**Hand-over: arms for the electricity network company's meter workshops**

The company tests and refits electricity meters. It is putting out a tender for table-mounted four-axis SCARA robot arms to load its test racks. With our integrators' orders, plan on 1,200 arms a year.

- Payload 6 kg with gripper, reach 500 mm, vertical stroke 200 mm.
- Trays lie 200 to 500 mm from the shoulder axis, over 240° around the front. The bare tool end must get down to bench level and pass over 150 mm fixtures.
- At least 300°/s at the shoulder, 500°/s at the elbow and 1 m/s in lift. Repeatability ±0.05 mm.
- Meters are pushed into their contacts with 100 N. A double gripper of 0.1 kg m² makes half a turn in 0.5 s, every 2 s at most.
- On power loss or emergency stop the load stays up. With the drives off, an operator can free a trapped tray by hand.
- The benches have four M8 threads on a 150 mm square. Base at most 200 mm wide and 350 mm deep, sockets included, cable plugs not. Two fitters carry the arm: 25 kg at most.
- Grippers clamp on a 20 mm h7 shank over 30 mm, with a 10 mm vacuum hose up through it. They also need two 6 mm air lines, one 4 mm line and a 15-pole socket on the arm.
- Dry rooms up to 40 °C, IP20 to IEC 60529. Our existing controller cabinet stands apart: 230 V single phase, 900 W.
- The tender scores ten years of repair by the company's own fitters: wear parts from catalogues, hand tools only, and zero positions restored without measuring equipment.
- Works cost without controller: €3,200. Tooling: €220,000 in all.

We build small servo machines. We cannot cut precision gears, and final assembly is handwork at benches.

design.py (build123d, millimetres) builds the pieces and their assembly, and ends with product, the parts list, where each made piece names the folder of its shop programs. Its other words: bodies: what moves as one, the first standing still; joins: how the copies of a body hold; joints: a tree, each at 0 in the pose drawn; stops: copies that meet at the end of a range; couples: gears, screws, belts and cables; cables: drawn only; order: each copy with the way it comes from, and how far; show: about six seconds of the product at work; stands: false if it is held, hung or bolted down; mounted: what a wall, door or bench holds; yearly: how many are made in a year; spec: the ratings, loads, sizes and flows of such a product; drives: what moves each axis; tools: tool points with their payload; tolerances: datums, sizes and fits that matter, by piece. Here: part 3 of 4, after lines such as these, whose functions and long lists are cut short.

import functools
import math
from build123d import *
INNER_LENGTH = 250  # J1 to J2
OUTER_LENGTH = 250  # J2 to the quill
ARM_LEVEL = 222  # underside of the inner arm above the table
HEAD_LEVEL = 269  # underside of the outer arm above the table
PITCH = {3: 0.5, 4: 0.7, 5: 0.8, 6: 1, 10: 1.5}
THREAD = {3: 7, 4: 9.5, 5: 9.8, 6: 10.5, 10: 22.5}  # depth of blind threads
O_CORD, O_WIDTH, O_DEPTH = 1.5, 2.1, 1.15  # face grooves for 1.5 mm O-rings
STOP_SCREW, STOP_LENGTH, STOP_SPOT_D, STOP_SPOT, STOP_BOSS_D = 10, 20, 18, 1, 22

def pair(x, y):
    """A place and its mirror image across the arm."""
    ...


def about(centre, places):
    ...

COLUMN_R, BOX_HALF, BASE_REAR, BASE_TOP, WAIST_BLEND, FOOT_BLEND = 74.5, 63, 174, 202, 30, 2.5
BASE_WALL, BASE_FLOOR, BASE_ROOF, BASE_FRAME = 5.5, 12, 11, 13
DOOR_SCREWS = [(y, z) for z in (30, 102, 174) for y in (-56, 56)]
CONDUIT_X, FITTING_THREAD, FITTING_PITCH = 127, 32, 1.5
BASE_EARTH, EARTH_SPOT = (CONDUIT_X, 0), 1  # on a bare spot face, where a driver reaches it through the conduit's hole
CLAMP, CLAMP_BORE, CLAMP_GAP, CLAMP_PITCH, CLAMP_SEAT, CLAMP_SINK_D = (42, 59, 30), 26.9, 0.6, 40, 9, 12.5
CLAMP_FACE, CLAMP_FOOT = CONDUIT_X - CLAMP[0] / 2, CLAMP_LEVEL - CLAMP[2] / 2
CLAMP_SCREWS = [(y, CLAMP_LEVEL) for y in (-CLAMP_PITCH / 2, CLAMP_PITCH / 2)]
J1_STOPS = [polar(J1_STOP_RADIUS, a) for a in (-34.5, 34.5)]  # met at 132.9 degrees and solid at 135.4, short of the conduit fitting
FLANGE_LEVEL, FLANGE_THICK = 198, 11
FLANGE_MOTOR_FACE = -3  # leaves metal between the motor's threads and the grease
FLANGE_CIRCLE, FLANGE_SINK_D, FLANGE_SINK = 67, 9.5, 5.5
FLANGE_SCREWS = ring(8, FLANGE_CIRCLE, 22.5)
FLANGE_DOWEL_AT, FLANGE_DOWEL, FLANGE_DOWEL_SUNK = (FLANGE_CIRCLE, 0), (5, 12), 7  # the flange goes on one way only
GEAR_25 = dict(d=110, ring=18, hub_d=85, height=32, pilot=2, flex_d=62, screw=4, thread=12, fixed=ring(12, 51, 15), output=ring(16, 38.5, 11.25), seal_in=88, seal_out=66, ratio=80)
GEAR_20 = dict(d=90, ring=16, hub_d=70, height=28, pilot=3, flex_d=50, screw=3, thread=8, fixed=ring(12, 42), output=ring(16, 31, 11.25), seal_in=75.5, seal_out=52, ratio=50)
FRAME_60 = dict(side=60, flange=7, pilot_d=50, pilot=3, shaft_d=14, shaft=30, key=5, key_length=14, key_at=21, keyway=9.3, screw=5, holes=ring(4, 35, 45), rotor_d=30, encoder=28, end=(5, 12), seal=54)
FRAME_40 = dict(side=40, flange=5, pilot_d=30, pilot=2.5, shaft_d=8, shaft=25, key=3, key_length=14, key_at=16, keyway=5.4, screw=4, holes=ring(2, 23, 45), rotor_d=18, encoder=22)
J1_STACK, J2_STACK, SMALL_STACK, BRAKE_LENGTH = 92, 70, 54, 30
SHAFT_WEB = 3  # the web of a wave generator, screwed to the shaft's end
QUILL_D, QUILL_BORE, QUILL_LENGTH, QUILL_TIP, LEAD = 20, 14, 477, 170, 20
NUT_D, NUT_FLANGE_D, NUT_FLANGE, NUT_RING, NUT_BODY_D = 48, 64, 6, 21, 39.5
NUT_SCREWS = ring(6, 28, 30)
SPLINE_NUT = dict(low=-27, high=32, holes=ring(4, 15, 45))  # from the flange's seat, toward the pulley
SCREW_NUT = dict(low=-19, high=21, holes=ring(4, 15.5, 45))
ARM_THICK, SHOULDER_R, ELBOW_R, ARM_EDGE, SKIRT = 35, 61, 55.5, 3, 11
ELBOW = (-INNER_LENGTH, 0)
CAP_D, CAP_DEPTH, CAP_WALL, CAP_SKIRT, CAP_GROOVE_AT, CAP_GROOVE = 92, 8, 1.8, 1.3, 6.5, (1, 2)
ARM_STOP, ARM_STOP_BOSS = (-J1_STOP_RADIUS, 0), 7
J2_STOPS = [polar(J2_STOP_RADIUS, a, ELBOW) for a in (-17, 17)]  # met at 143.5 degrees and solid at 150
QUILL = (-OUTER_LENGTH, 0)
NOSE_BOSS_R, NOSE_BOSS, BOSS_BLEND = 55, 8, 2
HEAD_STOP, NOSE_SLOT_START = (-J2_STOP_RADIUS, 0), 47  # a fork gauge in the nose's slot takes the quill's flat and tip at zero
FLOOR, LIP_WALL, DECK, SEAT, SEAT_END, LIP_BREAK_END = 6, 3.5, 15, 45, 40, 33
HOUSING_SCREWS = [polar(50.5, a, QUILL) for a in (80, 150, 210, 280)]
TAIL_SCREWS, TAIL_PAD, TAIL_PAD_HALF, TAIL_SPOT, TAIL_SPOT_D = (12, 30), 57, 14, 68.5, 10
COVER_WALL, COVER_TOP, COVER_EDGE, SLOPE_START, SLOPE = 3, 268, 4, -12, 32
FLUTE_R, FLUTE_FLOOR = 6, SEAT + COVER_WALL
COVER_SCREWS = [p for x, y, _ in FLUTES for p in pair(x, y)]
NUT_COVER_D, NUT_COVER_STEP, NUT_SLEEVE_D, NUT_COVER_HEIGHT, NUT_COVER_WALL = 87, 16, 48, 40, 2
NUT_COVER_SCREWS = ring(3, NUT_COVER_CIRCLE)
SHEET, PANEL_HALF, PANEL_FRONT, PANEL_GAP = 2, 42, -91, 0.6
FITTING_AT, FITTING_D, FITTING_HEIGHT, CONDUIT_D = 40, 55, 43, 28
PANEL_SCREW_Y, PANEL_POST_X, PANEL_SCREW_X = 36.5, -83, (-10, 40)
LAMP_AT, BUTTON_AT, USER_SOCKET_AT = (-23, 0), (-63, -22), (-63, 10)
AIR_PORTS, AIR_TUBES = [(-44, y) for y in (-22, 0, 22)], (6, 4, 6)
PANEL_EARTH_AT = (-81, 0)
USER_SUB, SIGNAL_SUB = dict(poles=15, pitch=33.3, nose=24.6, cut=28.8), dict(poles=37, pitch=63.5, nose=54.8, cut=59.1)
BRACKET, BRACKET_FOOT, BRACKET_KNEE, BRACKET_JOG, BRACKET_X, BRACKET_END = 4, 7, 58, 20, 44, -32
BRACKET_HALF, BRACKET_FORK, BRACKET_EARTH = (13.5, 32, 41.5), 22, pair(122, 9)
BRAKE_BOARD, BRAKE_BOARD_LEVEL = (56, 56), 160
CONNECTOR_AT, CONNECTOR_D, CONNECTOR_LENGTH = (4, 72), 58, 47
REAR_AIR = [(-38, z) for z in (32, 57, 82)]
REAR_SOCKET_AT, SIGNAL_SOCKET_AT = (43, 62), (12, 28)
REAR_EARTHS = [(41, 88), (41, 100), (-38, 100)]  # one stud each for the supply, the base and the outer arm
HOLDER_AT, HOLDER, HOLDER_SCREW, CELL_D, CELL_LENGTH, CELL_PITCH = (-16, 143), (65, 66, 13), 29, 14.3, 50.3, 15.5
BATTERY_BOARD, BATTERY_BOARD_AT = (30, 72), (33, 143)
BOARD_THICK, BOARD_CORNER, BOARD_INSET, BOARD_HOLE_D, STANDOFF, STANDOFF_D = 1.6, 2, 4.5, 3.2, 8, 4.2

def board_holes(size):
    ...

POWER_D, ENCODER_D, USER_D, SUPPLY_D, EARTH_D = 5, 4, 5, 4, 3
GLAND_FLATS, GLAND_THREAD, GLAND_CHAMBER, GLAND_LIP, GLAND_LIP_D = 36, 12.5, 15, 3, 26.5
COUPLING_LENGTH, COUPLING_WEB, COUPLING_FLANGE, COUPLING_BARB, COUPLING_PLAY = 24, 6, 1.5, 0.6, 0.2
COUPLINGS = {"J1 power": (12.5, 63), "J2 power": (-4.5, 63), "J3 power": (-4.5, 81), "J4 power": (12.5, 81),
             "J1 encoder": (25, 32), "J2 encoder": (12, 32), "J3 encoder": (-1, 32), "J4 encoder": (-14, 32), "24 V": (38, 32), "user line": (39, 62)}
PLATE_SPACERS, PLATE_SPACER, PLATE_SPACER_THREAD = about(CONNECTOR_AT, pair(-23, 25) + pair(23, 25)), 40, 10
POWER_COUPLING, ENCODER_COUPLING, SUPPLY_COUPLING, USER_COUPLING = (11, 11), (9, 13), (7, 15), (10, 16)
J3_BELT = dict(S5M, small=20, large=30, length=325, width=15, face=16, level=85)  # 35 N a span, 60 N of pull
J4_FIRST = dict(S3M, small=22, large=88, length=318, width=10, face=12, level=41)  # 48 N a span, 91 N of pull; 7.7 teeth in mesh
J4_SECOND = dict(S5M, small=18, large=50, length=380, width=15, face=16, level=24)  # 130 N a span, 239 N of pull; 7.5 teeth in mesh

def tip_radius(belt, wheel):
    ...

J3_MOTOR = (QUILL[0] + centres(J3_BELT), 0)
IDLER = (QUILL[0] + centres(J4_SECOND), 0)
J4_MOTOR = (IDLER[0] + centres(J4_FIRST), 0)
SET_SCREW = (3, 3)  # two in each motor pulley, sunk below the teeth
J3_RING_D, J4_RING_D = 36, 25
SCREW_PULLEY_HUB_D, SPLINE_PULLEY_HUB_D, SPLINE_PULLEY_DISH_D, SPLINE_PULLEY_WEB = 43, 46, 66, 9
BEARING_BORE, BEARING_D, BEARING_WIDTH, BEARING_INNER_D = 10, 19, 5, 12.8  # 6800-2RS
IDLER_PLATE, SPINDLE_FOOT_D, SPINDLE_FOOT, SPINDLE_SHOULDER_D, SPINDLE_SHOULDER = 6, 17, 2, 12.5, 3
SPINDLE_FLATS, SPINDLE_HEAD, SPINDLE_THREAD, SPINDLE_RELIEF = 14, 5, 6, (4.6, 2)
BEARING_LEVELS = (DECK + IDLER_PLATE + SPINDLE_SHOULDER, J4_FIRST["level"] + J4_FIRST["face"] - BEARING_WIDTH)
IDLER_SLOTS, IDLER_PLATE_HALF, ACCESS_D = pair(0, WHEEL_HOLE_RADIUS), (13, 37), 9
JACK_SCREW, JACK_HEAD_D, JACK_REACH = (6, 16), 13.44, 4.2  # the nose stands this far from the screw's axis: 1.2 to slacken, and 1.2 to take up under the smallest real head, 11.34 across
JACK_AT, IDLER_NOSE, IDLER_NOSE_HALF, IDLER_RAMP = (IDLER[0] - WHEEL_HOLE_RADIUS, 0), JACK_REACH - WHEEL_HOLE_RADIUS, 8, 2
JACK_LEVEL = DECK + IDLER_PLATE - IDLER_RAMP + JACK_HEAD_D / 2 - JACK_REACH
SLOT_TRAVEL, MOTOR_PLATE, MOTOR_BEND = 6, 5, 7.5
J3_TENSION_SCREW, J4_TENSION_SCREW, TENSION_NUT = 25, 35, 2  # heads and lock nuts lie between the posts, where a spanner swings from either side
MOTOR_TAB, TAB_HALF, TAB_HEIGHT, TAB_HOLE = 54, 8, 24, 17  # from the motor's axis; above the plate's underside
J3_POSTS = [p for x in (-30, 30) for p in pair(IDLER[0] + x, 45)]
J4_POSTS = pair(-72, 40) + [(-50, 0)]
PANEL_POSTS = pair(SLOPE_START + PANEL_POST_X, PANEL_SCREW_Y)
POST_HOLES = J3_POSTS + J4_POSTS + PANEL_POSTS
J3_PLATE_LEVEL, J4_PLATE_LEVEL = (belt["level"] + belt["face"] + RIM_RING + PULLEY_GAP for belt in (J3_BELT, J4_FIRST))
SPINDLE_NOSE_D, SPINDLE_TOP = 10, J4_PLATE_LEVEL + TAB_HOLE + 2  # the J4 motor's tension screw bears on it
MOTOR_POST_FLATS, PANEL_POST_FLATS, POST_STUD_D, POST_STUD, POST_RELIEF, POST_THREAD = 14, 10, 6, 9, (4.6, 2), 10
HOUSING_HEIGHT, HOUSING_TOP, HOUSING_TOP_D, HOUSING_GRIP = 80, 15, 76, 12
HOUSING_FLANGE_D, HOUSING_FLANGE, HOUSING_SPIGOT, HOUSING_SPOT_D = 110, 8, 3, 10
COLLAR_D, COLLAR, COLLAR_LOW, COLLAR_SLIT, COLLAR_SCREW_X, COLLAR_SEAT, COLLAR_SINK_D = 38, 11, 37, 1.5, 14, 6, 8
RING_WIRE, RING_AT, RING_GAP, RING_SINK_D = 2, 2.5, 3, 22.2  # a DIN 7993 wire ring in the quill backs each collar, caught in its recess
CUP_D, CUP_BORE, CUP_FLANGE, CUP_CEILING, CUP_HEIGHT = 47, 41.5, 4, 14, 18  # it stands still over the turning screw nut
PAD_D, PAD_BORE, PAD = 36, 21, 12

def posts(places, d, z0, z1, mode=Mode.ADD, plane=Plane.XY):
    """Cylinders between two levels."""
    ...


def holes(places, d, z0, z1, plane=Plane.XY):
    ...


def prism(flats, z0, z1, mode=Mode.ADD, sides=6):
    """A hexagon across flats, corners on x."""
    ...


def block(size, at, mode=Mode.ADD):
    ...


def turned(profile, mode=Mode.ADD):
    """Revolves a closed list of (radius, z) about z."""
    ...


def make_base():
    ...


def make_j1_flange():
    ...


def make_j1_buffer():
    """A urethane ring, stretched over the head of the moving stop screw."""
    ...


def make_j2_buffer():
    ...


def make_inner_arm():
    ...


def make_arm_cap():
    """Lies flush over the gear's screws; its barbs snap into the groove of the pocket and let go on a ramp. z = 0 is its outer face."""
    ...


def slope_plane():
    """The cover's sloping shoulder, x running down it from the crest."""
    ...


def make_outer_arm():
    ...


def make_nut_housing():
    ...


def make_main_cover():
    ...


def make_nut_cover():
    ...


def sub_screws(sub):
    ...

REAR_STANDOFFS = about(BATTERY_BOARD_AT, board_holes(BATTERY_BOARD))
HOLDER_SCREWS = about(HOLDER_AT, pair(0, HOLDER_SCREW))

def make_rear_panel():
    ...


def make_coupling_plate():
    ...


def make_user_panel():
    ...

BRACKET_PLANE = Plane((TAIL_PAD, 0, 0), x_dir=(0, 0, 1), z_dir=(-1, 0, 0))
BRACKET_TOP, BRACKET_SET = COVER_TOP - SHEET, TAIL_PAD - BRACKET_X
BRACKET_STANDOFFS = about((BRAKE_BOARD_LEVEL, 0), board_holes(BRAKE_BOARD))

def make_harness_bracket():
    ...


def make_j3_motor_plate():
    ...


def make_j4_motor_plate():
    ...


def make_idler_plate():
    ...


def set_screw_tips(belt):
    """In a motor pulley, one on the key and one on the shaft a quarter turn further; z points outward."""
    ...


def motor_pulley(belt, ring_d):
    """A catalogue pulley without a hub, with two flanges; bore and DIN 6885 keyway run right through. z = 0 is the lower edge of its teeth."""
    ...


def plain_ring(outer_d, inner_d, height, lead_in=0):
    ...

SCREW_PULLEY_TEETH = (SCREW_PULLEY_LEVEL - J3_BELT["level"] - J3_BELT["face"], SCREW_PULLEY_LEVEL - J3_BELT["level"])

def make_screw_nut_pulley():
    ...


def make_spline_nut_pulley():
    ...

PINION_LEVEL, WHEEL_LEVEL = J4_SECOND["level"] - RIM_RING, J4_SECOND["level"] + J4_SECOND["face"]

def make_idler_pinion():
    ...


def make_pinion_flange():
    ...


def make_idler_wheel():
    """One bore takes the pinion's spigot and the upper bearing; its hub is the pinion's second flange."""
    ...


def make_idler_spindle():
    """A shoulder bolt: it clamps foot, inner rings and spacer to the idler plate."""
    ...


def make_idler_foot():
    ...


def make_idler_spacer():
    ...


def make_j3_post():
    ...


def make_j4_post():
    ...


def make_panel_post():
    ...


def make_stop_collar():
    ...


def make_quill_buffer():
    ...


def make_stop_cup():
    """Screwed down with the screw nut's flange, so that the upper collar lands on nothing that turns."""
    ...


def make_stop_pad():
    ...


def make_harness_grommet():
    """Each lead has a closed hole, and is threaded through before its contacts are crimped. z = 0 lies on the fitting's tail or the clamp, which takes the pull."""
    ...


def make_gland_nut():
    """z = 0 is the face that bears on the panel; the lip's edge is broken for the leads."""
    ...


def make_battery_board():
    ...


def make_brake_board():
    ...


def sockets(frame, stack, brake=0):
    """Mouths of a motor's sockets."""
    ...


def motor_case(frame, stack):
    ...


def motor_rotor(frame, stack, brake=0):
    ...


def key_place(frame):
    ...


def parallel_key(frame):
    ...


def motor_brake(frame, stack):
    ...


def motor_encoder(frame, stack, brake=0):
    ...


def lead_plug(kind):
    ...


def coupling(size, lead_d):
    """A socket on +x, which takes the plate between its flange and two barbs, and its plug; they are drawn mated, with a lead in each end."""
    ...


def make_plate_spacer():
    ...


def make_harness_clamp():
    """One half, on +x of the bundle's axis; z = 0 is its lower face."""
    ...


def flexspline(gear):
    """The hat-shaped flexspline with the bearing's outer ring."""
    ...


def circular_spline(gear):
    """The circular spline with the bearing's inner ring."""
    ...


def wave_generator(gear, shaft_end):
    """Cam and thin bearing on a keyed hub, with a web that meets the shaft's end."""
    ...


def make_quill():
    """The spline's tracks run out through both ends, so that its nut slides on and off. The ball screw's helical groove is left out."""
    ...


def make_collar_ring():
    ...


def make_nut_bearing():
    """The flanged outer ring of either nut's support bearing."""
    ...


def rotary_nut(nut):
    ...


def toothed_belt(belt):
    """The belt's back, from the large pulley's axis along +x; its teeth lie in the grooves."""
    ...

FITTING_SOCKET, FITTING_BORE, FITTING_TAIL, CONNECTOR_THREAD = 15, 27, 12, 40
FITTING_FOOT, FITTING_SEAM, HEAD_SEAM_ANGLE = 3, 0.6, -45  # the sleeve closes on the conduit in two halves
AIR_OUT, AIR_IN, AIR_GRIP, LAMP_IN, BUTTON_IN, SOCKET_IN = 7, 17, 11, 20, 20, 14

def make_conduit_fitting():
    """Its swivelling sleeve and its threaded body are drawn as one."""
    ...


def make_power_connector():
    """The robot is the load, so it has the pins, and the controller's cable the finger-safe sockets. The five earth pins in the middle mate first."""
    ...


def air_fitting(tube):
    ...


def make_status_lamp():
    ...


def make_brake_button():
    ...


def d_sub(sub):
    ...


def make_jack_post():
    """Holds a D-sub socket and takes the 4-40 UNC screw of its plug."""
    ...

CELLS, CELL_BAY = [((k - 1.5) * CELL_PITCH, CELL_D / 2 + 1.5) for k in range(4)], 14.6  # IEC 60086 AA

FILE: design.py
def make_cell_holder():
    with BuildPart() as p:
        block(HOLDER, (0, 0, HOLDER[2] / 2))
        for x, z in CELLS:
            middle = z + (CELL_BAY - CELL_D) / 2
            holes([(x, middle)], CELL_BAY, -CELL_LENGTH / 2, CELL_LENGTH / 2, Plane.XZ)
            block((CELL_BAY, CELL_LENGTH, CELL_D), (x, 0, middle + CELL_D / 2), Mode.SUBTRACT)
        holes(pair(0, HOLDER_SCREW), 3, 0, 6)
    return p.part


# ================================================================ bought: standard parts
CAP_HEAD, BUTTON_HEAD, KEY_SIZE = {3: 5.5, 4: 7, 5: 8.5, 6: 10, 10: 16}, {3: (5.7, 1.65), 4: (7.6, 2.2)}, {3: 2.5, 4: 3, 5: 4, 6: 5, 10: 8}


def shank(d, length):
    tip = min(0.12 * d, 0.6)
    return [(0, -length), (d / 2 - tip, -length), (d / 2, tip - length), (d / 2, 0)]


@functools.cache
def cap_screw(d, length):
    r = CAP_HEAD[d] / 2
    with BuildPart() as p:
        turned([*shank(d, length), (r, 0), (r, 0.9 * d), (0.9 * r, d), (0, d)])
        prism(KEY_SIZE[d], 0.45 * d, d, Mode.SUBTRACT)
    return p.part


@functools.cache
def button_screw(d, length):
    head_d, height = BUTTON_HEAD[d]
    with BuildPart() as p:
        turned([*shank(d, length), (head_d / 2, 0), (head_d / 2, 0.15 * height), (0.45 * head_d, 0.4 * height), (0.22 * head_d, height), (0, height)])
        prism(KEY_SIZE[d] - 0.5, 0.35 * height, height, Mode.SUBTRACT)
    return p.part


def countersunk_screw(d, length, head_d):
    """z = 0 is the top of its head."""
    with BuildPart() as p:
        turned([*shank(d, length)[:-1], (d / 2, (d - head_d) / 2), (head_d / 2, 0), (0, 0)])
        prism(KEY_SIZE[d] - 1, -0.44 * d, 0, Mode.SUBTRACT)
    return p.part


def set_screw(d, length):
    with BuildPart() as p:
        turned([*shank(d, length), (0, 0)])
        prism(d / 2, -0.39 * d, 0, Mode.SUBTRACT)
    return p.part


def hex_bolt(d, length, flats, height):
    with BuildPart() as p:
        turned([*shank(d, length), (0, 0)])
        prism(flats, 0, height)
    return p.part


def hex_nut(d, flats, height):
    with BuildPart() as p:
        prism(flats, 0, height)
        holes([(0, 0)], d, 0, height)
    return p.part


WASHERS = {5: (10, 5.3, 1), 6: (12, 6.4, 1.6)}


def washer(d):
    return plain_ring(*WASHERS[d])


LOCK_WASHER = 0.8


def make_earth_washer():
    """A serrated lock washer, drawn plain and pressed flat."""
    return plain_ring(8, 4.3, LOCK_WASHER)


def pin(d, length):
    with BuildPart() as p:
        posts([(0, 0)], d, 0, length)
    return p.part


def make_cell():
    with BuildPart() as p:
        posts([(0, 0)], CELL_D, 0, CELL_LENGTH - 1.2)
        posts([(0, 0)], 5.1, 0, CELL_LENGTH)
    return p.part


def o_ring(bore_d):
    with BuildPart() as p:
        Torus((bore_d + O_CORD) / 2, O_CORD / 2)
    return p.part


# ================================================================ places
FLIP = Rot(180, 0, 0)
FLANGE = Pos(0, 0, FLANGE_LEVEL)
J1_SERVO = FLANGE * Pos(0, 0, FLANGE_MOTOR_FACE)
J1_GEAR = FLANGE * Pos(0, 0, FLANGE_THICK - GEAR_25["pilot"])
ARM = Pos(0, 0, ARM_LEVEL)
HEAD = Pos(*ELBOW, HEAD_LEVEL)
J2_GEAR = HEAD * Pos(0, 0, GEAR_20["pilot"]) * FLIP * Rot(0, 0, 180)
J2_SERVO = HEAD * Pos(0, 0, DECK) * FLIP * Rot(0, 0, 180)
J1_SHAFT_END, J2_SHAFT_END = FRAME_60["shaft"] + FLANGE_MOTOR_FACE - FLANGE_THICK + GEAR_25["pilot"], FRAME_60["shaft"] - DECK + GEAR_20["pilot"]
J3_PLATE = HEAD * Pos(*J3_MOTOR, J3_PLATE_LEVEL) * Rot(0, 0, 180)
J4_PLATE = HEAD * Pos(*J4_MOTOR, J4_PLATE_LEVEL) * Rot(0, 0, 180)
SMALL_TURNS = (0, -90)  # the sockets of J3 face the rear and those of J4 the near side, clear of the screws below them
SMALL_SERVOS = [plate * Pos(0, 0, MOTOR_PLATE) * Rot(0, 0, turn - 180) * FLIP for plate, turn in zip((J3_PLATE, J4_PLATE), SMALL_TURNS)]
J3_PULLEY, J4_PULLEY = (HEAD * Pos(*at, belt["level"]) * Rot(0, 0, turn) for at, belt, turn in zip((J3_MOTOR, J4_MOTOR), (J3_BELT, J4_FIRST), SMALL_TURNS))
IDLER_AXIS = HEAD * Pos(*IDLER)
LOWER_NUT = HEAD * Pos(*QUILL, -NOSE_BOSS)
HOUSING = HEAD * Pos(*QUILL, SEAT)
UPPER_NUT = HOUSING * Pos(0, 0, HOUSING_HEIGHT) * FLIP
CUP = HOUSING * Pos(0, 0, HOUSING_HEIGHT + NUT_FLANGE)
SHAFT = Pos(-INNER_LENGTH - OUTER_LENGTH, 0, QUILL_TIP)
COLLARS = [SHAFT * Pos(0, 0, COLLAR_LOW) * Rot(0, 0, -125), SHAFT * Pos(0, 0, QUILL_LENGTH) * Rot(0, 0, -135) * FLIP]
PANEL = HEAD * Pos(SLOPE_START, 0, COVER_TOP)
SHOULDER = HEAD * slope_plane().location
BRACKET_AT = HEAD * BRACKET_PLANE.location
BRAKE_BOARD_AT = BRACKET_AT * Pos(BRAKE_BOARD_LEVEL, 0, BRACKET_SET + STANDOFF)
REAR = Plane.YZ.offset(BASE_REAR + SHEET).location
INWARD = Rot(0, 180, 0)
BATTERY_BOARD_PLACE = REAR * Pos(*BATTERY_BOARD_AT, -STANDOFF) * INWARD
HOLDER_PLACE = REAR * Pos(*HOLDER_AT, -SHEET) * INWARD
FITTINGS = [Pos(CONDUIT_X, 0, BASE_TOP), SHOULDER * Pos(FITTING_AT, 0, 0)]
CLAMP_AT = Pos(CONDUIT_X, 0, CLAMP_FOOT)
GROMMETS = [FITTINGS[1] * Pos(0, 0, -FITTING_TAIL), CLAMP_AT * Rot(0, 0, 180)]
COUPLING_PLATE_AT = REAR * Pos(0, 0, -2 * SHEET - PLATE_SPACER)
USER_SOCKETS = [REAR * Pos(*REAR_SOCKET_AT), PANEL * Pos(*USER_SOCKET_AT)]
SIGNAL_SOCKET = REAR * Pos(*SIGNAL_SOCKET_AT) * Rot(0, 0, 90)
AIR_FITTINGS = [REAR * Pos(*at, -SHEET) * INWARD for at in REAR_AIR] + [PANEL * Pos(*at) * Rot(0, 0, 30) for at in AIR_PORTS]
EARTH_STUDS = [REAR * Pos(*at) * INWARD for at in REAR_EARTHS] + [PANEL * Pos(*PANEL_EARTH_AT) * INWARD]
EARTH_SEATS = [BRACKET_AT * Pos(*at, BRACKET_SET + BRACKET) for at in BRACKET_EARTH] + [Pos(*BASE_EARTH, BASE_FLOOR - EARTH_SPOT)]
PLUGS = {
    **{f"{axis} {kind}": servo * Pos(sockets(FRAME_60, stack)[kind]) for axis, servo, stack in (("J1", J1_SERVO, J1_STACK), ("J2", J2_SERVO, J2_STACK)) for kind in ("power", "encoder")},
    **{f"{axis} {kind}": servo * Pos(at) for axis, servo in zip(("J3", "J4"), SMALL_SERVOS) for kind, at in sockets(FRAME_40, SMALL_STACK, BRAKE_LENGTH).items()},
}
COUPLED = {name: Pos(BASE_REAR - PLATE_SPACER - COUPLING_LENGTH / 4, *at) for name, at in COUPLINGS.items()}
SEAL_RISE = O_CORD / 2 - O_DEPTH  # an O-ring's middle above the face of its groove

# A motor's tension screw points along +x of its plate; there lie its head, its length from what the tip bears on, and its lock nut.
TENSIONERS = [
    (J3_PLATE, J3_MOTOR[0] - QUILL[0] - HOUSING_TOP_D / 2 - J3_TENSION_SCREW, MOTOR_TAB - MOTOR_PLATE),
    (J4_PLATE, J4_MOTOR[0] - IDLER[0] - SPINDLE_NOSE_D / 2 - J4_TENSION_SCREW, MOTOR_TAB + TENSION_NUT),
]
TAB_SCREWS = [plate * Pos(head, 0, TAB_HOLE) * Rot(0, -90, 0) for plate, head, _ in TENSIONERS]
TAB_NUTS = [plate * Pos(nut, 0, TAB_HOLE) * Rot(0, -90, 0) for plate, _, nut in TENSIONERS]


def of_kind(places, kind):
    return [at for name, at in places.items() if name.endswith(kind)]


def spread(frame, places, z, piece, turn=Location()):
    """Copies of a piece at places on a level of a frame."""
    return [frame * Pos(x, y, z) * turn * piece for x, y in places]


def each(frames, piece):
    return [frame * piece for frame in frames]


if __name__ == "__main__":
    large_key, small_key, cap, stop_screw = parallel_key(FRAME_60), parallel_key(FRAME_40), make_arm_cap(), cap_screw(STOP_SCREW, STOP_LENGTH)
    nut_bearing, standoff, m5_washer, here = make_nut_bearing(), plain_ring(STANDOFF_D, 3, STANDOFF), washer(5), Location()
    assembly = Compound(children=[
        make_base(),  # Base-1
        FLANGE * make_j1_flange(),  # J1 flange-1
        FLANGE * Pos(*FLANGE_DOWEL_AT, -FLANGE_DOWEL_SUNK) * pin(*FLANGE_DOWEL),  # Flange dowel-1
        *spread(FLANGE, FLANGE_SCREWS, FLANGE_THICK - FLANGE_SINK, cap_screw(5, 14)),  # Flange screw
        J1_SERVO * motor_case(FRAME_60, J1_STACK),  # J1 motor-1
        J1_SERVO * motor_rotor(FRAME_60, J1_STACK),  # J1 rotor-1
        J1_SERVO * motor_encoder(FRAME_60, J1_STACK),  # J1 encoder-1
        J2_SERVO * motor_case(FRAME_60, J2_STACK),  # J2 motor-1
        J2_SERVO * motor_rotor(FRAME_60, J2_STACK),  # J2 rotor-1
        J2_SERVO * motor_encoder(FRAME_60, J2_STACK),  # J2 encoder-1
        *[c for servo in (J1_SERVO, J2_SERVO) for c in spread(servo, FRAME_60["holes"], -FRAME_60["flange"], cap_screw(5, 14), FLIP)],  # Large motor screw
        *each([J1_SERVO * key_place(FRAME_60), J2_SERVO * key_place(FRAME_60)], large_key),  # Large key
        J1_GEAR * wave_generator(GEAR_25, J1_SHAFT_END),  # J1 wave generator-1
        J1_GEAR * flexspline(GEAR_25),  # J1 flexspline-1
        J1_GEAR * circular_spline(GEAR_25),  # J1 circular spline-1
        J2_GEAR * wave_generator(GEAR_20, J2_SHAFT_END),  # J2 wave generator-1
        J2_GEAR * flexspline(GEAR_20),  # J2 flexspline-1
        J2_GEAR * circular_spline(GEAR_20),  # J2 circular spline-1
        *[servo * Pos(0, 0, FRAME_60["shaft"] + SHAFT_WEB) * m5_washer for servo in (J1_SERVO, J2_SERVO)],  # Shaft washer
        *[servo * Pos(0, 0, FRAME_60["shaft"] + SHAFT_WEB + 1) * cap_screw(5, 14) for servo in (J1_SERVO, J2_SERVO)],  # Shaft screw, thread lock
        *[servo * Pos(0, 0, -SEAL_RISE) * o_ring(FRAME_60["seal"]) for servo in (J1_SERVO, J2_SERVO)],  # Motor seal
        J1_GEAR * Pos(0, 0, SEAL_RISE) * o_ring(GEAR_25["seal_in"]),  # J1 input seal-1
        J1_GEAR * Pos(0, 0, GEAR_25["height"] - SEAL_RISE) * o_ring(GEAR_25["seal_out"]),  # J1 output seal-1
        J2_GEAR * Pos(0, 0, SEAL_RISE) * o_ring(GEAR_20["seal_in"]),  # J2 input seal-1
        J2_GEAR * Pos(0, 0, GEAR_20["height"] - SEAL_RISE) * o_ring(GEAR_20["seal_out"]),  # J2 output seal-1
        *spread(J1_GEAR, GEAR_25["fixed"], GEAR_25["ring"], cap_screw(4, 25)),  # J1 gear screw, thread lock
        *spread(ARM, GEAR_25["output"], ARM_THICK - CAP_DEPTH, cap_screw(4, 20)),  # J1 output screw, thread lock
        *spread(J2_GEAR, GEAR_20["fixed"], GEAR_20["ring"], cap_screw(3, 22)),  # J2 gear screw, thread lock
        *spread(ARM, about(ELBOW, GEAR_20["output"]), CAP_DEPTH, cap_screw(3, 20), FLIP),  # J2 output screw, thread lock
        ARM * make_inner_arm(),  # Inner arm-1
        *each([ARM * Pos(0, 0, ARM_THICK) * FLIP, ARM * Pos(*ELBOW)], cap),  # Arm cap
        *spread(here, J1_STOPS, BASE_TOP, stop_screw) + spread(ARM, J2_STOPS, ARM_THICK - STOP_SPOT, stop_screw) + spread(ARM, [ARM_STOP], -ARM_STOP_BOSS, stop_screw, FLIP) + spread(HEAD, [HEAD_STOP], STOP_SPOT, stop_screw, FLIP),  # Stop screw
        ARM * Pos(*ARM_STOP, -ARM_STOP_BOSS) * FLIP * make_j1_buffer(),  # J1 buffer-1
        HEAD * Pos(*HEAD_STOP) * FLIP * make_j2_buffer(),  # J2 buffer-1
        HEAD * make_outer_arm(),  # Outer arm-1
        HOUSING * make_nut_housing(),  # Nut housing-1
        *spread(HEAD, HOUSING_SCREWS, SEAT + HOUSING_FLANGE, cap_screw(5, 16)),  # Housing screw
        *each([LOWER_NUT, UPPER_NUT], nut_bearing),  # Nut bearing
        LOWER_NUT * rotary_nut(SPLINE_NUT),  # Spline nut-1
        UPPER_NUT * rotary_nut(SCREW_NUT),  # Screw nut-1
        *spread(LOWER_NUT, NUT_SCREWS, -NUT_FLANGE, cap_screw(4, 16), FLIP),  # Nut flange screw
        CUP * make_stop_cup(),  # Stop cup-1
        *each([LOWER_NUT * Pos(0, 0, SPLINE_NUT["low"] - PAD), CUP * Pos(0, 0, CUP_HEIGHT)], make_stop_pad()),  # Stop pad
        *spread(CUP, NUT_SCREWS, CUP_FLANGE, cap_screw(4, 20)),  # Stop cup screw
        LOWER_NUT * Pos(0, 0, SPLINE_NUT["high"]) * make_spline_nut_pulley(),  # Spline nut pulley-1
        UPPER_NUT * Pos(0, 0, SCREW_NUT["high"]) * make_screw_nut_pulley(),  # Screw nut pulley-1
        *spread(LOWER_NUT, SPLINE_NUT["holes"], SPLINE_NUT["high"] + SPLINE_PULLEY_WEB, cap_screw(4, 16)),  # Spline pulley screw, thread lock
        *spread(UPPER_NUT, SCREW_NUT["holes"], SCREW_NUT["high"] + SCREW_PULLEY_TEETH[1], cap_screw(4, 25)),  # Pulley screw, thread lock
        SHAFT * make_quill(),  # Quill-1
        *each(COLLARS, make_stop_collar()),  # Stop collar
        *[collar * Pos(COLLAR_SCREW_X, -COLLAR_SEAT, COLLAR / 2) * Rot(90, 0, 0) * cap_screw(4, 16) for collar in COLLARS],  # Collar screw, thread lock
        *each([collar * Pos(0, 0, RING_AT) for collar in COLLARS], make_collar_ring()),  # Collar ring
        *each([collar * Pos(0, 0, COLLAR) for collar in COLLARS], make_quill_buffer()),  # Quill buffer
        IDLER_AXIS * Pos(0, 0, DECK) * make_idler_plate(),  # Idler plate-1
        IDLER_AXIS * Pos(0, 0, DECK + IDLER_PLATE) * make_idler_spindle(),  # Idler spindle-1
        *each([IDLER_AXIS * Pos(0, 0, z) for z in BEARING_LEVELS], plain_ring(BEARING_INNER_D, BEARING_BORE, BEARING_WIDTH)),  # Idler bearing inner ring
        *each([IDLER_AXIS * Pos(0, 0, z) for z in BEARING_LEVELS], plain_ring(BEARING_D, BEARING_INNER_D + 0.1, BEARING_WIDTH)),  # Idler bearing outer ring
        IDLER_AXIS * Pos(0, 0, BEARING_LEVELS[0] + BEARING_WIDTH) * make_idler_spacer(),  # Idler spacer-1
        IDLER_AXIS * Pos(0, 0, PINION_LEVEL) * make_idler_pinion(),  # Idler pinion-1
        IDLER_AXIS * Pos(0, 0, PINION_LEVEL) * make_pinion_flange(),  # Pinion flange-1
        IDLER_AXIS * Pos(0, 0, WHEEL_LEVEL) * make_idler_wheel(),  # Idler wheel-1
        IDLER_AXIS * Pos(0, 0, DECK + IDLER_PLATE) * make_idler_foot(),  # Idler foot-1
        *spread(IDLER_AXIS, IDLER_SLOTS, DECK + IDLER_PLATE, m5_washer),  # Slot washer
        *spread(HEAD, J3_POSTS, J3_PLATE_LEVEL + MOTOR_PLATE, m5_washer) + spread(HEAD, J4_POSTS, J4_PLATE_LEVEL + MOTOR_PLATE, m5_washer),  # Plate washer
        *spread(IDLER_AXIS, IDLER_SLOTS, DECK + IDLER_PLATE + 1, cap_screw(5, 14)),  # Idler plate screw
        *spread(HEAD, J3_POSTS, J3_PLATE_LEVEL + MOTOR_PLATE + 1, cap_screw(5, 14)) + spread(HEAD, J4_POSTS, J4_PLATE_LEVEL + MOTOR_PLATE + 1, cap_screw(5, 14)),  # Motor plate screw
        *spread(HEAD, J3_POSTS, DECK, make_j3_post()),  # J3 post
        *spread(HEAD, J4_POSTS, DECK, make_j4_post(), Rot(0, 0, 30)),  # J4 post
        *spread(HEAD, PANEL_POSTS, DECK, make_panel_post()),  # Panel post
        J3_PLATE * make_j3_motor_plate(),  # J3 motor plate-1
        J4_PLATE * make_j4_motor_plate(),  # J4 motor plate-1
        TAB_SCREWS[0] * hex_bolt(4, J3_TENSION_SCREW, 7, 2.8),  # J3 tension screw-1
        TAB_SCREWS[1] * hex_bolt(4, J4_TENSION_SCREW, 7, 2.8),  # J4 tension screw-1
        HEAD * Pos(*JACK_AT, JACK_LEVEL) * countersunk_screw(*JACK_SCREW, JACK_HEAD_D),  # Idler tension screw, nylon patch-1
        *each(TAB_NUTS, hex_nut(4, 7, TENSION_NUT)),  # Tension nut
        *each(SMALL_SERVOS, motor_case(FRAME_40, SMALL_STACK)),  # Small motor
        *each(SMALL_SERVOS, motor_rotor(FRAME_40, SMALL_STACK, BRAKE_LENGTH)),  # Small rotor
        *each(SMALL_SERVOS, motor_brake(FRAME_40, SMALL_STACK)),  # Motor brake
        *each(SMALL_SERVOS, motor_encoder(FRAME_40, SMALL_STACK, BRAKE_LENGTH)),  # Small encoder
        *[c for servo in SMALL_SERVOS for c in spread(servo, FRAME_40["holes"], -FRAME_40["flange"], cap_screw(4, 10), FLIP)],  # Small motor screw
        *each([servo * key_place(FRAME_40) for servo in SMALL_SERVOS], small_key),  # Small key
        J3_PULLEY * motor_pulley(J3_BELT, J3_RING_D),  # J3 motor pulley-1
        J4_PULLEY * motor_pulley(J4_FIRST, J4_RING_D),  # J4 motor pulley-1
        *each([pulley * tip * Pos(0, 0, SET_SCREW[1]) for pulley, belt in ((J3_PULLEY, J3_BELT), (J4_PULLEY, J4_FIRST)) for tip in set_screw_tips(belt)], set_screw(*SET_SCREW)),  # Set screw, thread lock
        HEAD * Pos(*QUILL, J3_BELT["level"] + 0.5) * toothed_belt(J3_BELT),  # J3 belt-1
        IDLER_AXIS * Pos(0, 0, J4_FIRST["level"] + 1) * toothed_belt(J4_FIRST),  # J4 motor belt-1
        HEAD * Pos(*QUILL, J4_SECOND["level"] + 0.5) * toothed_belt(J4_SECOND),  # J4 quill belt-1
        *each(of_kind(PLUGS, "power"), lead_plug("power")),  # Power plug
        *each(of_kind(PLUGS, "encoder"), lead_plug("encoder")),  # Encoder plug
        *each(of_kind(PLUGS, "brake"), lead_plug("brake")),  # Brake plug
        *each(of_kind(COUPLED, "power"), coupling(POWER_COUPLING, POWER_D)),  # Power coupling
        *each(of_kind(COUPLED, "encoder"), coupling(ENCODER_COUPLING, ENCODER_D)),  # Encoder coupling
        COUPLED["24 V"] * coupling(SUPPLY_COUPLING, SUPPLY_D),  # Supply coupling-1
        COUPLED["user line"] * coupling(USER_COUPLING, USER_D),  # User coupling-1
        LOWER_NUT * make_nut_cover(),  # Nut cover-1
        *spread(LOWER_NUT, NUT_COVER_SCREWS, -NUT_COVER_WALL, cap_screw(3, 8), FLIP),  # Nut cover screw, nylon patch
        HEAD * make_main_cover(),  # Main cover-1
        *spread(HEAD, COVER_SCREWS, FLUTE_FLOOR, cap_screw(4, 10)),  # Cover screw, nylon patch
        BRACKET_AT * make_harness_bracket(),  # Harness bracket-1
        *spread(HEAD * Plane.YZ.location, [(0, z) for z in TAIL_SCREWS], TAIL_SPOT, cap_screw(4, 16)),  # Bracket screw
        *each([at * Pos(0, 0, LOCK_WASHER) for at in EARTH_SEATS], cap_screw(4, 6)),  # Earth screw
        *each(EARTH_SEATS + [at * Pos(0, 0, SHEET) for at in EARTH_STUDS], make_earth_washer()),  # Earth washer
        PANEL * Pos(0, 0, -SHEET) * make_user_panel(),  # User panel-1
        *spread(PANEL, pair(PANEL_POST_X, PANEL_SCREW_Y) + pair(PANEL_SCREW_X[0], PANEL_SCREW_Y), 0, button_screw(4, 8)) + spread(SHOULDER, pair(PANEL_SCREW_X[1], PANEL_SCREW_Y), 0, button_screw(4, 8)),  # User panel screw
        PANEL * Pos(*LAMP_AT) * make_status_lamp(),  # Status lamp-1
        PANEL * Pos(*LAMP_AT, -SHEET - 4) * plain_ring(20, 16, 4),  # Lamp ring-1
        PANEL * Pos(*BUTTON_AT) * make_brake_button(),  # Brake release button-1
        PANEL * Pos(*BUTTON_AT, -SHEET - 3) * plain_ring(16, 12, 3),  # Button ring-1
        *each([FITTINGS[0], FITTINGS[1] * Rot(0, 0, HEAD_SEAM_ANGLE)], make_conduit_fitting()),  # Conduit fitting
        FITTINGS[1] * Pos(0, 0, -SHEET) * make_gland_nut(),  # Gland nut-1
        *each(GROMMETS, make_harness_grommet()),  # Harness grommet
        *each([CLAMP_AT * Rot(0, 0, 180), CLAMP_AT], make_harness_clamp()),  # Harness clamp
        *spread(Plane.YZ.location, CLAMP_SCREWS, CONDUIT_X + CLAMP_SEAT, washer(6)),  # Clamp washer
        *spread(Plane.YZ.location, CLAMP_SCREWS, CONDUIT_X + CLAMP_SEAT + WASHERS[6][2], cap_screw(6, 45)),  # Clamp screw, nylon patch
        *each([AIR_FITTINGS[k] for k in (0, 2, 3, 5)], air_fitting(AIR_TUBES[0])),  # Air fitting
        *each([AIR_FITTINGS[k] for k in (1, 4)], air_fitting(AIR_TUBES[1])),  # Small air fitting
        *each([at * Pos(0, 0, -SHEET - 6) for at in AIR_FITTINGS], hex_nut(12, 18, 6)),  # Air fitting nut
        *each(USER_SOCKETS, d_sub(USER_SUB)),  # User socket
        SIGNAL_SOCKET * d_sub(SIGNAL_SUB),  # Signal connector-1
        *each([at * Pos(*hole) for at, sub in zip([SIGNAL_SOCKET, *USER_SOCKETS], (SIGNAL_SUB, USER_SUB, USER_SUB)) for hole in sub_screws(sub)], make_jack_post()),  # Jack post
        REAR * Pos(0, 0, -SHEET) * make_rear_panel(),  # Rear panel-1
        *spread(REAR, DOOR_SCREWS, 0, button_screw(4, 8)),  # Rear panel screw
        REAR * Pos(*CONNECTOR_AT) * make_power_connector(),  # Power connector-1
        REAR * Pos(*CONNECTOR_AT, -SHEET - 6) * plain_ring(48, CONNECTOR_THREAD, 6),  # Connector ring-1
        *each(EARTH_STUDS, pin(4, 10)),  # Earth stud
        *each([at * Pos(0, 0, SHEET + LOCK_WASHER) for at in EARTH_STUDS], hex_nut(4, 7, 3.2)),  # Earth nut
        *spread(REAR, PLATE_SPACERS, 0, pin(4, 10), INWARD),  # Spacer stud
        *spread(REAR, PLATE_SPACERS, -SHEET, make_plate_spacer(), INWARD),  # Plate spacer
        COUPLING_PLATE_AT * make_coupling_plate(),  # Coupling plate-1
        *spread(COUPLING_PLATE_AT, PLATE_SPACERS, 0, button_screw(4, 8), INWARD),  # Coupling plate screw
        HOLDER_PLACE * make_cell_holder(),  # Cell holder-1
        *spread(REAR, HOLDER_SCREWS, 0, button_screw(3, 6)),  # Holder screw
        *each([HOLDER_PLACE * Pos(x, CELL_LENGTH / 2, z) * Rot(90, 0, 0) for x, z in CELLS], make_cell()),  # Encoder cell
        *spread(REAR, REAR_STANDOFFS, 0, standoff, INWARD) + spread(BRACKET_AT, BRACKET_STANDOFFS, BRACKET_SET, standoff),  # Standoff
        BATTERY_BOARD_PLACE * make_battery_board(),  # Battery board-1
        BRAKE_BOARD_AT * make_brake_board(),  # Brake board-1
        *[c for at, size in ((BATTERY_BOARD_PLACE, BATTERY_BOARD), (BRAKE_BOARD_AT, BRAKE_BOARD)) for c in spread(at, board_holes(size), BOARD_THICK, button_screw(3, 6))],  # Board screw
    ])


# ================================================================ product
WHITE, BLUE, BLACK = "#f2f2f2 paint", "#1f68b8 plastic", "black plastic"
X, Y, Z = Vector(1, 0, 0), Vector(0, 1, 0), Vector(0, 0, 1)


def point(frame, *local):
    return (frame * Pos(*local)).position if local else frame.position


def toward(frame, way=Z):
    return point(frame, *way) - point(frame)


def copies(name, first, last=None):
    return [f"{name}-{k}" for k in range(first, (last or first) + 1)]


def made(name, material, finish, **more):
    return {name: dict(folder=name.lower().replace(" ", "_"), material=material, finish=finish, **more)}


def thread(d, places, z0, z1, male=False, pitch=None):
    return [dict(male=male, d=d, pitch=pitch or PITCH[d], **{"from": [x, y, z0], "to": [x, y, z1]}) for x, y in places]


def set_screw_threads(belt):
    root = tip_radius(belt, "small") - belt["depth"]
    return [dict(male=False, d=SET_SCREW[0], pitch=PITCH[SET_SCREW[0]], **{"from": point(tip), "to": point(tip, 0, 0, root - math.hypot(point(tip).X, point(tip).Y))}) for tip in set_screw_tips(belt)]


def unit(name, material, finish, grams, threads=()):
    return dict(bought=name, material=material, finish=finish, grams=grams, **({"threads": threads} if threads else {}))


def put(names, way=Z, travel=40, **more):
    return {"put": [names] if isinstance(names, str) else names, "from": way, "travel": travel, **more}


def group(name, *steps):
    return {"group": name, "steps": [{"put": steps[0]}, *steps[1:]]}


CENTRE = [(0, 0)]
STEEL, ALLOY, CAST = "bearing steel 100Cr6", "aluminium 6061-T6", "aluminium A356"
SERVO_400 = "AC servo motor 400 W 200 V, 60 mm frame, 1.27 N m, 3000 rpm (6000 at most), with shaft seal and 17-bit absolute encoder"
SERVO_200 = "AC servo motor 200 W 200 V, 60 mm frame, 0.64 N m, 3000 rpm (6000 at most), with shaft seal and 17-bit absolute encoder"
# The J3 brake holds 179 N on the quill before friction, against 65 N of quill and full load
SERVO_100 = "AC servo motor 100 W 200 V, 40 mm frame, 0.32 N m, 3000 rpm (6000 at most), with 17-bit absolute encoder and 24 V brake 0.38 N m"
WAVE_25 = "strain wave reducer size 25, 80:1, hat type, with crossed roller bearing and lip seal"
WAVE_20 = "strain wave reducer size 20, 50:1, hat type, with crossed roller bearing and lip seal"
SCREW_SPLINE = "ball screw spline 20 x 20, hollow, with two ring grooves, rotary screw nut and rotary spline nut with caged balls"
SHAFT_END = thread(FRAME_60["end"][0], CENTRE, FRAME_60["shaft"], FRAME_60["shaft"] - FRAME_60["end"][1])
STUD = thread(POST_STUD_D, CENTRE, -POST_STUD, -POST_RELIEF[1], male=True)

PIECES = {
    **made("Base", CAST, WHITE), **made("Inner arm", CAST, WHITE), **made("Nut housing", CAST, "aluminium"),
    **made("Outer arm", CAST, WHITE, threads=thread(POST_STUD_D, POST_HOLES, DECK, DECK - THREAD[POST_STUD_D])),
    **made("J1 flange", ALLOY, "aluminium"),
    **made("Main cover", "ABS", BLUE), **made("Nut cover", "ABS", BLUE), **made("Arm cap", "ABS", "#f2f2f2 plastic"),
    **made("Rear panel", "steel DC01", WHITE), **made("User panel", "steel DC01", "grey paint"), **made("Coupling plate", "steel DC01", "zinc steel"),
    **made("Gland nut", ALLOY, "aluminium", threads=thread(FITTING_THREAD, CENTRE, 0, -GLAND_THREAD, pitch=FITTING_PITCH)),
    **made("Harness bracket", "steel DC01", "zinc steel"), **made("J3 motor plate", "aluminium 5052-H32", "aluminium"), **made("J4 motor plate", "aluminium 5052-H32", "aluminium"),
    **made("Idler plate", "mild steel S235", "zinc steel"), **made("Idler foot", "steel C45", "blackened steel"), **made("Idler spacer", "steel C45", "blackened steel"),
    **made("Idler spindle", "steel C45", "blackened steel", threads=thread(SPINDLE_THREAD, CENTRE, -IDLER_PLATE - 0.6, 0, male=True)),
    **made("Idler pinion", ALLOY, "aluminium", set=True),
    **{k: v for name in ("Idler wheel", "Screw nut pulley", "Spline nut pulley", "Pinion flange", "Stop cup") for k, v in made(name, ALLOY, "aluminium").items()},
    **{k: v for name in ("J3 post", "J4 post", "Panel post") for k, v in made(name, ALLOY, "aluminium", threads=STUD).items()},
    **made("Stop collar", "steel C45", "nickel"), **made("J1 buffer", "TPU", BLACK), **made("J2 buffer", "TPU", BLACK),
    **{k: v for name in ("Quill buffer", "Stop pad", "Harness grommet") for k, v in made(name, "rubber NBR", "black rubber").items()},
    **made("Battery board", "FR4", "green"), **made("Brake board", "FR4", "green"),
    "J1 motor": unit(SERVO_400, ALLOY, "black paint", 850), "J1 rotor": unit(SERVO_400, STEEL, "steel", 330, SHAFT_END), "J1 encoder": unit(SERVO_400, "PA6-GF30", BLACK, 90),
    "J2 motor": unit(SERVO_200, ALLOY, "black paint", 570), "J2 rotor": unit(SERVO_200, STEEL, "steel", 220, SHAFT_END), "J2 encoder": unit(SERVO_200, "PA6-GF30", BLACK, 90),
    "Small motor": unit(SERVO_100, ALLOY, "black paint", 310), "Small rotor": unit(SERVO_100, STEEL, "steel", 90), "Motor brake": unit(SERVO_100, STEEL, "blackened steel", 200), "Small encoder": unit(SERVO_100, "PA6-GF30", BLACK, 50),
    "J1 flexspline": unit(WAVE_25, STEEL, "blackened steel", 480), "J1 wave generator": unit(WAVE_25, STEEL, "steel", 170),
    "J1 circular spline": unit(WAVE_25, STEEL, "steel", 500, thread(4, GEAR_25["output"], GEAR_25["height"], GEAR_25["height"] - GEAR_25["thread"])),
    "J2 flexspline": unit(WAVE_20, STEEL, "blackened steel", 290), "J2 wave generator": unit(WAVE_20, STEEL, "steel", 110),
    "J2 circular spline": unit(WAVE_20, STEEL, "steel", 310, thread(3, GEAR_20["output"], GEAR_20["height"], GEAR_20["height"] - GEAR_20["thread"])),
    "Quill": unit(SCREW_SPLINE, STEEL, "steel", 530), "Nut bearing": unit(SCREW_SPLINE, STEEL, "steel", 125),
    "Spline nut": unit(SCREW_SPLINE, STEEL, "steel", 205, thread(4, SPLINE_NUT["holes"], SPLINE_NUT["high"], SPLINE_NUT["high"] - 9)),
    "Screw nut": unit(SCREW_SPLINE, STEEL, "steel", 265, thread(4, SCREW_NUT["holes"], SCREW_NUT["high"], SCREW_NUT["high"] - 9)),
    **{name: unit(f"toothed belt S{b['pitch']}M, {b['pitch']} mm pitch, {b['length']} x {b['width']}, glass cord", "rubber CR", "black rubber", grams) for name, b, grams in (("J3 belt", J3_BELT, 17), ("J4 motor belt", J4_FIRST, 7), ("J4 quill belt", J4_SECOND, 20))},
    **{name: unit(f"timing pulley S{b['pitch']}M, {b['small']} teeth, for a {b['width']} mm belt, flanged, through bore 8 H7 with keyway and two M3 tapped holes", ALLOY, "aluminium", grams, set_screw_threads(b))
       for name, b, grams in (("J3 motor pulley", J3_BELT, 35), ("J4 motor pulley", J4_FIRST, 12))},
    "Idler bearing inner ring": {"bought": "BEARING 6800"}, "Idler bearing outer ring": {"bought": "BEARING 6800"},
    "Collar ring": unit("round wire snap ring DIN 7993 A 20", "spring steel", "blackened steel", 1.5),
    "Earth washer": unit("serrated lock washer DIN 6798 A 4.3", "spring steel", "zinc steel", 0.2),

    **{f"{axis} {side} seal": {"bought": f"ORING {gear[key]:g}x{O_CORD}"} for axis, gear in (("J1", GEAR_25), ("J2", GEAR_20)) for side, key in (("input", "seal_in"), ("output", "seal_out"))},
    "Motor seal": {"bought": f"ORING {FRAME_60['seal']}x{O_CORD}"},
    "Large key": unit("parallel key DIN 6885 A 5 x 5 x 14", "steel C45", "steel", 2.5), "Small key": unit("parallel key DIN 6885 A 3 x 3 x 14", "steel C45", "steel", 1),
    "Power plug": unit("servo power plug with latch, 4 poles, 250 V 9 A", "PA6", BLACK, 6), "Brake plug": unit("servo brake plug with latch, 2 poles, 24 V 1 A", "PA6", BLACK, 4),
    "Encoder plug": unit("servo encoder plug with latch, 7 poles, screened", "PA6", BLACK, 6),
    **{f"{kind} coupling": unit(f"snap-in panel socket and its coded plug with latch, {rating}", "PA6", BLACK, 6) for kind, rating in
       (("Power", "4 poles, 250 V 9 A"), ("Encoder", "7 poles, screened"), ("Supply", "5 poles, 24 V 3 A"), ("User", "15 poles, 30 V 1 A"))},
    "Conduit fitting": unit("swivel conduit fitting M32 x 1.5 for 28 mm conduit", "PA6", BLACK, 85, thread(FITTING_THREAD, CENTRE, 0, -FITTING_TAIL, True, FITTING_PITCH)),
    "Harness clamp": unit("half of a pipe clamp DIN 3015-1, size 4, bore 26.9", "PP", BLACK, 16),
    "Plate spacer": unit("hexagon spacer M4 x 40, tapped at both ends", "brass C360", "nickel", 12, thread(4, CENTRE, 0, PLATE_SPACER_THREAD) + thread(4, CENTRE, PLATE_SPACER, PLATE_SPACER - PLATE_SPACER_THREAD)),
    "Power connector": unit("circular panel connector M40, male, 17 pins with leading earths, 400 V 10 A, keyed, earthed metal shell", ALLOY, "black paint", 190, thread(CONNECTOR_THREAD, CENTRE, 0, -FITTING_TAIL, True, FITTING_PITCH)),
    "Connector ring": unit("lock ring M40 x 1.5", "brass C360", "nickel", 25, thread(CONNECTOR_THREAD, CENTRE, 0, 6, pitch=FITTING_PITCH)),
    **{name: unit(f"push-in bulkhead union M12 x 1 for {tube} mm tube, 10 bar", "brass C360", "black paint", 16, thread(12, CENTRE, 0, 3 - AIR_IN, True, 1)) for name, tube in zip(("Air fitting", "Small air fitting"), AIR_TUBES)},
    "Status lamp": unit("dome LED indicator lamp M16, 24 V 20 mA", "PC", "#fff04a plastic", 12, thread(16, CENTRE, 0, -12, True, 1)),
    "Lamp ring": unit("lock ring M16 x 1", "PA6", BLACK, 1, thread(16, CENTRE, 0, 4, pitch=1)),
    "Brake release button": unit("momentary push button M12, 24 V 2 A", "PA6", BLACK, 8, thread(12, CENTRE, 0, -12, True, 1)),
    "Button ring": unit("lock ring M12 x 1", "PA6", BLACK, 1, thread(12, CENTRE, 0, 3, pitch=1)),
    **{name: unit(f"D-sub socket, {sub['poles']} poles, 30 V 2 A, steel shell, with M3 inserts", "steel DC01", "zinc steel", grams, thread(3, sub_screws(sub), -SHEET, -SHEET - 5))
       for name, sub, grams in (("User socket", USER_SUB, 11), ("Signal connector", SIGNAL_SUB, 22))},
    "Jack post": unit("D-sub jack post 4-40 UNC, with M3 x 6 stud", "brass C360", "nickel", 1, thread(3, CENTRE, 0, -6, True)),
    "Cell holder": unit("clip holder for 4 AA cells, separate leads with plug, two M3 inserts", "PP", BLACK, 20, thread(3, pair(0, HOLDER_SCREW), 0, 6)),
    "Encoder cell": {"bought": "CELL AA"},
    # Cap screws are 12.9. The other screws that clamp metal on metal, the posts and the idler spindle take thread lock too; the earth terminals are locked by their washers.
    **{name: {"bought": size} for size, names in {
        "ISO4762 M3x8": ["Nut cover screw, nylon patch"], "ISO4762 M3x20": ["J2 output screw, thread lock"], "ISO4762 M3x22": ["J2 gear screw, thread lock"],
        "ISO4762 M4x6": ["Earth screw"], "ISO4762 M4x10": ["Cover screw, nylon patch", "Small motor screw"], "ISO4762 M4x16": ["Nut flange screw", "Collar screw, thread lock", "Spline pulley screw, thread lock", "Bracket screw"],
        "ISO4762 M4x20": ["J1 output screw, thread lock", "Stop cup screw"], "ISO4762 M4x25": ["J1 gear screw, thread lock", "Pulley screw, thread lock"],
        "ISO4762 M5x14": ["Flange screw", "Large motor screw", "Shaft screw, thread lock", "Motor plate screw", "Idler plate screw"], "ISO4762 M5x16": ["Housing screw"],
        "ISO4762 M6x45": ["Clamp screw, nylon patch"], "ISO4762 M10x20": ["Stop screw"], "ISO2338 5x12": ["Flange dowel"], "ISO4026 M3x3": ["Set screw, thread lock"],
        "ISO4017 M4x25": ["J3 tension screw"], "ISO4017 M4x35": ["J4 tension screw"], "ISO10642 M6x16": ["Idler tension screw, nylon patch"],
        "ISO7380 M3x6": ["Holder screw", "Board screw"], "ISO7380 M4x8": ["User panel screw", "Rear panel screw", "Coupling plate screw"],
        "ISO7089 M5": ["Shaft washer", "Slot washer", "Plate washer"], "ISO7089 M6": ["Clamp washer"],
        "ISO4032 M4": ["Earth nut"], "ISO4035 M4": ["Tension nut"], "ISO4035 M12x1": ["Air fitting nut"], "STUD M4x10": ["Earth stud", "Spacer stud"], "STANDOFF M3x8": ["Standoff"],
    }.items() for name in names},
}

BODIES = {
    "base": ["Base-1"],
    "J1 rotor": ["J1 rotor-1", "Large key-1", "J1 wave generator-1", "Shaft washer-1", "Shaft screw, thread lock-1"],
    "inner arm": ["Inner arm-1", "J1 circular spline-1", "J2 circular spline-1", "J1 output seal-1", "J2 output seal-1", *copies("J1 output screw, thread lock", 1, 16), *copies("J2 output screw, thread lock", 1, 16),
                  *copies("Arm cap", 1, 2), *copies("Stop screw", 3, 5), "J1 buffer-1"],
    "outer arm": ["Outer arm-1", "J2 flexspline-1", "J2 input seal-1", "Motor seal-2", "J2 motor-1", "J2 encoder-1", *copies("J2 gear screw, thread lock", 1, 12), *copies("Large motor screw", 5, 8),
                  "Nut housing-1", *copies("Housing screw", 1, 4), *copies("Nut bearing", 1, 2), *copies("Nut flange screw", 1, 6), "Stop cup-1", "Stop pad-2", *copies("Stop cup screw", 1, 6), "Stop screw-6", "J2 buffer-1",
                  "Idler plate-1", "Idler spindle-1", "Idler spacer-1", "Idler foot-1", *copies("Idler bearing inner ring", 1, 2), *copies("Idler plate screw", 1, 2),
                  *copies("Slot washer", 1, 2), *copies("Plate washer", 1, 7), *copies("Motor plate screw", 1, 7), *copies("J3 post", 1, 4), *copies("J4 post", 1, 3), "J3 motor plate-1", "J4 motor plate-1",
                  *[c for name in ("Panel post", "Small motor", "Motor brake", "Small encoder", "Brake plug", "Bracket screw", "Earth screw", "Earth washer") for c in copies(name, 1, 2)],
                  "J3 tension screw-1", "J4 tension screw-1", "Idler tension screw, nylon patch-1", *copies("Tension nut", 1, 2),
                  *copies("Small motor screw", 1, 4), "J3 belt-1", "J4 motor belt-1", "J4 quill belt-1", *copies("Power plug", 2, 4), *copies("Encoder plug", 2, 4),
                  "Nut cover-1", *copies("Nut cover screw, nylon patch", 1, 3), "Main cover-1", *copies("Cover screw, nylon patch", 1, 4), "Harness bracket-1",
                  "User panel-1", *copies("User panel screw", 1, 6), "Status lamp-1", "Lamp ring-1", "Brake release button-1", "Button ring-1", "Conduit fitting-2", "Gland nut-1", "Harness grommet-1",
                  "Earth stud-4", "Earth washer-7", "Earth nut-4", *copies("Air fitting", 3, 4), "Small air fitting-2", *copies("Air fitting nut", 4, 6), "User socket-2", *copies("Jack post", 5, 6), "Brake board-1", *copies("Standoff", 5, 8), *copies("Board screw", 5, 8)],
    "J2 rotor": ["J2 rotor-1", "Large key-2", "J2 wave generator-1", "Shaft washer-2", "Shaft screw, thread lock-2"],
    "spline nut": ["Spline nut-1", "Spline nut pulley-1", *copies("Spline pulley screw, thread lock", 1, 4), "Stop pad-1"],
    "quill": ["Quill-1", *copies("Stop collar", 1, 2), *copies("Collar screw, thread lock", 1, 2), *copies("Collar ring", 1, 2), *copies("Quill buffer", 1, 2)],
    "screw nut": ["Screw nut-1", "Screw nut pulley-1", *copies("Pulley screw, thread lock", 1, 4)],
    "J3 rotor": ["Small rotor-1", "Small key-1", "J3 motor pulley-1", *copies("Set screw, thread lock", 1, 2)],
    "idler": ["Idler pinion-1", "Idler wheel-1", "Pinion flange-1", *copies("Idler bearing outer ring", 1, 2)],
    "J4 rotor": ["Small rotor-2", "Small key-2", "J4 motor pulley-1", *copies("Set screw, thread lock", 3, 4)],
}

COUPLING_COPIES = [*copies("Power coupling", 1, 4), *copies("Encoder coupling", 1, 4), "Supply coupling-1", "User coupling-1"]
JOINS = [
    ["Arm cap-1", "Inner arm-1", "snap"], ["Arm cap-2", "Inner arm-1", "snap"],
    ["J1 buffer-1", "Stop screw-5", "press"], ["J2 buffer-1", "Stop screw-6", "press"], ["Flange dowel-1", "Base-1", "press"],
    ["Idler pinion-1", "Pinion flange-1", "stake"], ["Idler pinion-1", "Idler wheel-1", "press"],
    ["Idler bearing outer ring-1", "Idler pinion-1", "press"], ["Idler bearing outer ring-2", "Idler wheel-1", "press"],
    *[join for k in (1, 2) for join in ([f"Stop collar-{k}", "Quill-1", "clamp"], [f"Collar ring-{k}", "Quill-1", "snap"], [f"Quill buffer-{k}", f"Stop collar-{k}", "glue"])],
    ["Stop pad-1", "Spline nut-1", "glue"], ["Stop pad-2", "Stop cup-1", "glue"],
    ["Harness grommet-1", "Conduit fitting-2", "press"], *[["Harness grommet-2", half, "clamp"] for half in copies("Harness clamp", 1, 2)],
    *[[name, "Coupling plate-1", "snap"] for name in COUPLING_COPIES],
    *[[stud, "Rear panel-1", "press"] for stud in copies("Spacer stud", 1, 4)],
    *[[f"Standoff-{k}", "Rear panel-1" if k < 5 else "Harness bracket-1", "press"] for k in range(1, 9)],
    *[[f"Earth stud-{k}", "Rear panel-1" if k < 4 else "User panel-1", "press"] for k in range(1, 5)],
    *[[cell, "Cell holder-1", "clamp"] for cell in copies("Encoder cell", 1, 4)],
    # A plug is held by its contacts and by a latch that is not drawn
    *[[f"{kind} plug-{k}", on, "press"] for kind, parts in (("Power", ["J1 motor-1", "J2 motor-1", *copies("Small motor", 1, 2)]), ("Brake", copies("Motor brake", 1, 2)),
                                                                 ("Encoder", ["J1 encoder-1", "J2 encoder-1", *copies("Small encoder", 1, 2)])) for k, on in enumerate(parts, 1)],
]


def hinge(name, on, moves, frame, swing=None):
    return dict(name=name, type="hinge", on=on, moves=moves, at=point(frame), axis=Z, **({"range": [-swing, swing]} if swing else {}))


def looped(belt):
    """A belt is hung on its flanged pulley while its other end is still free."""
    return {"put": [belt], "in_place": "threaded"}


def small_drive(k, axis, tensioner, *more):
    """A 100 W motor on its plate, with its pulley."""
    servo, pulley = SMALL_SERVOS[k - 1], (J3_PULLEY, J4_PULLEY)[k - 1]
    return group(f"{axis} drive", [f"{axis} motor plate-1"], *tensioner,
                 put([f"{part}-{k}" for part in ("Small motor", "Small rotor", "Motor brake", "Small encoder")]), put(copies("Small motor screw", 2 * k - 1, 2 * k), Z, 110),
                 put(f"Small key-{k}", toward(servo, X), 5), put(f"{axis} motor pulley-1", -Z),
                 *[put(f"Set screw, thread lock-{2 * k - 1 + n}", toward(pulley, way), 15) for n, way in enumerate((X, Y))], *more)


def collar(k, way):
    """The collar is drawn back over its ring before it is clamped."""
    return [put(f"Quill buffer-{k}", way, 60), put(f"Stop collar-{k}", way, 60), put(f"Collar ring-{k}", way, 45), put(f"Collar screw, thread lock-{k}", toward(COLLARS[k - 1], -Y), 25)]


# Each wave generator goes in from the toothed end, after its gear is bolted down.
# The screw nut never leaves the quill. The spline nut, whose balls are caged, is slid off the tool end for the pulleys and takes the quill from above.
# Each belt is slack, with its plate slid forward, while the unflanged pulley enters it.
ORDER = [
    {"put": ["Base-1"]}, put([*copies("Stop screw", 1, 2), "Flange dowel-1"]), put("Earth washer-3", Z, 200), put("Earth screw-3", Z, 200),
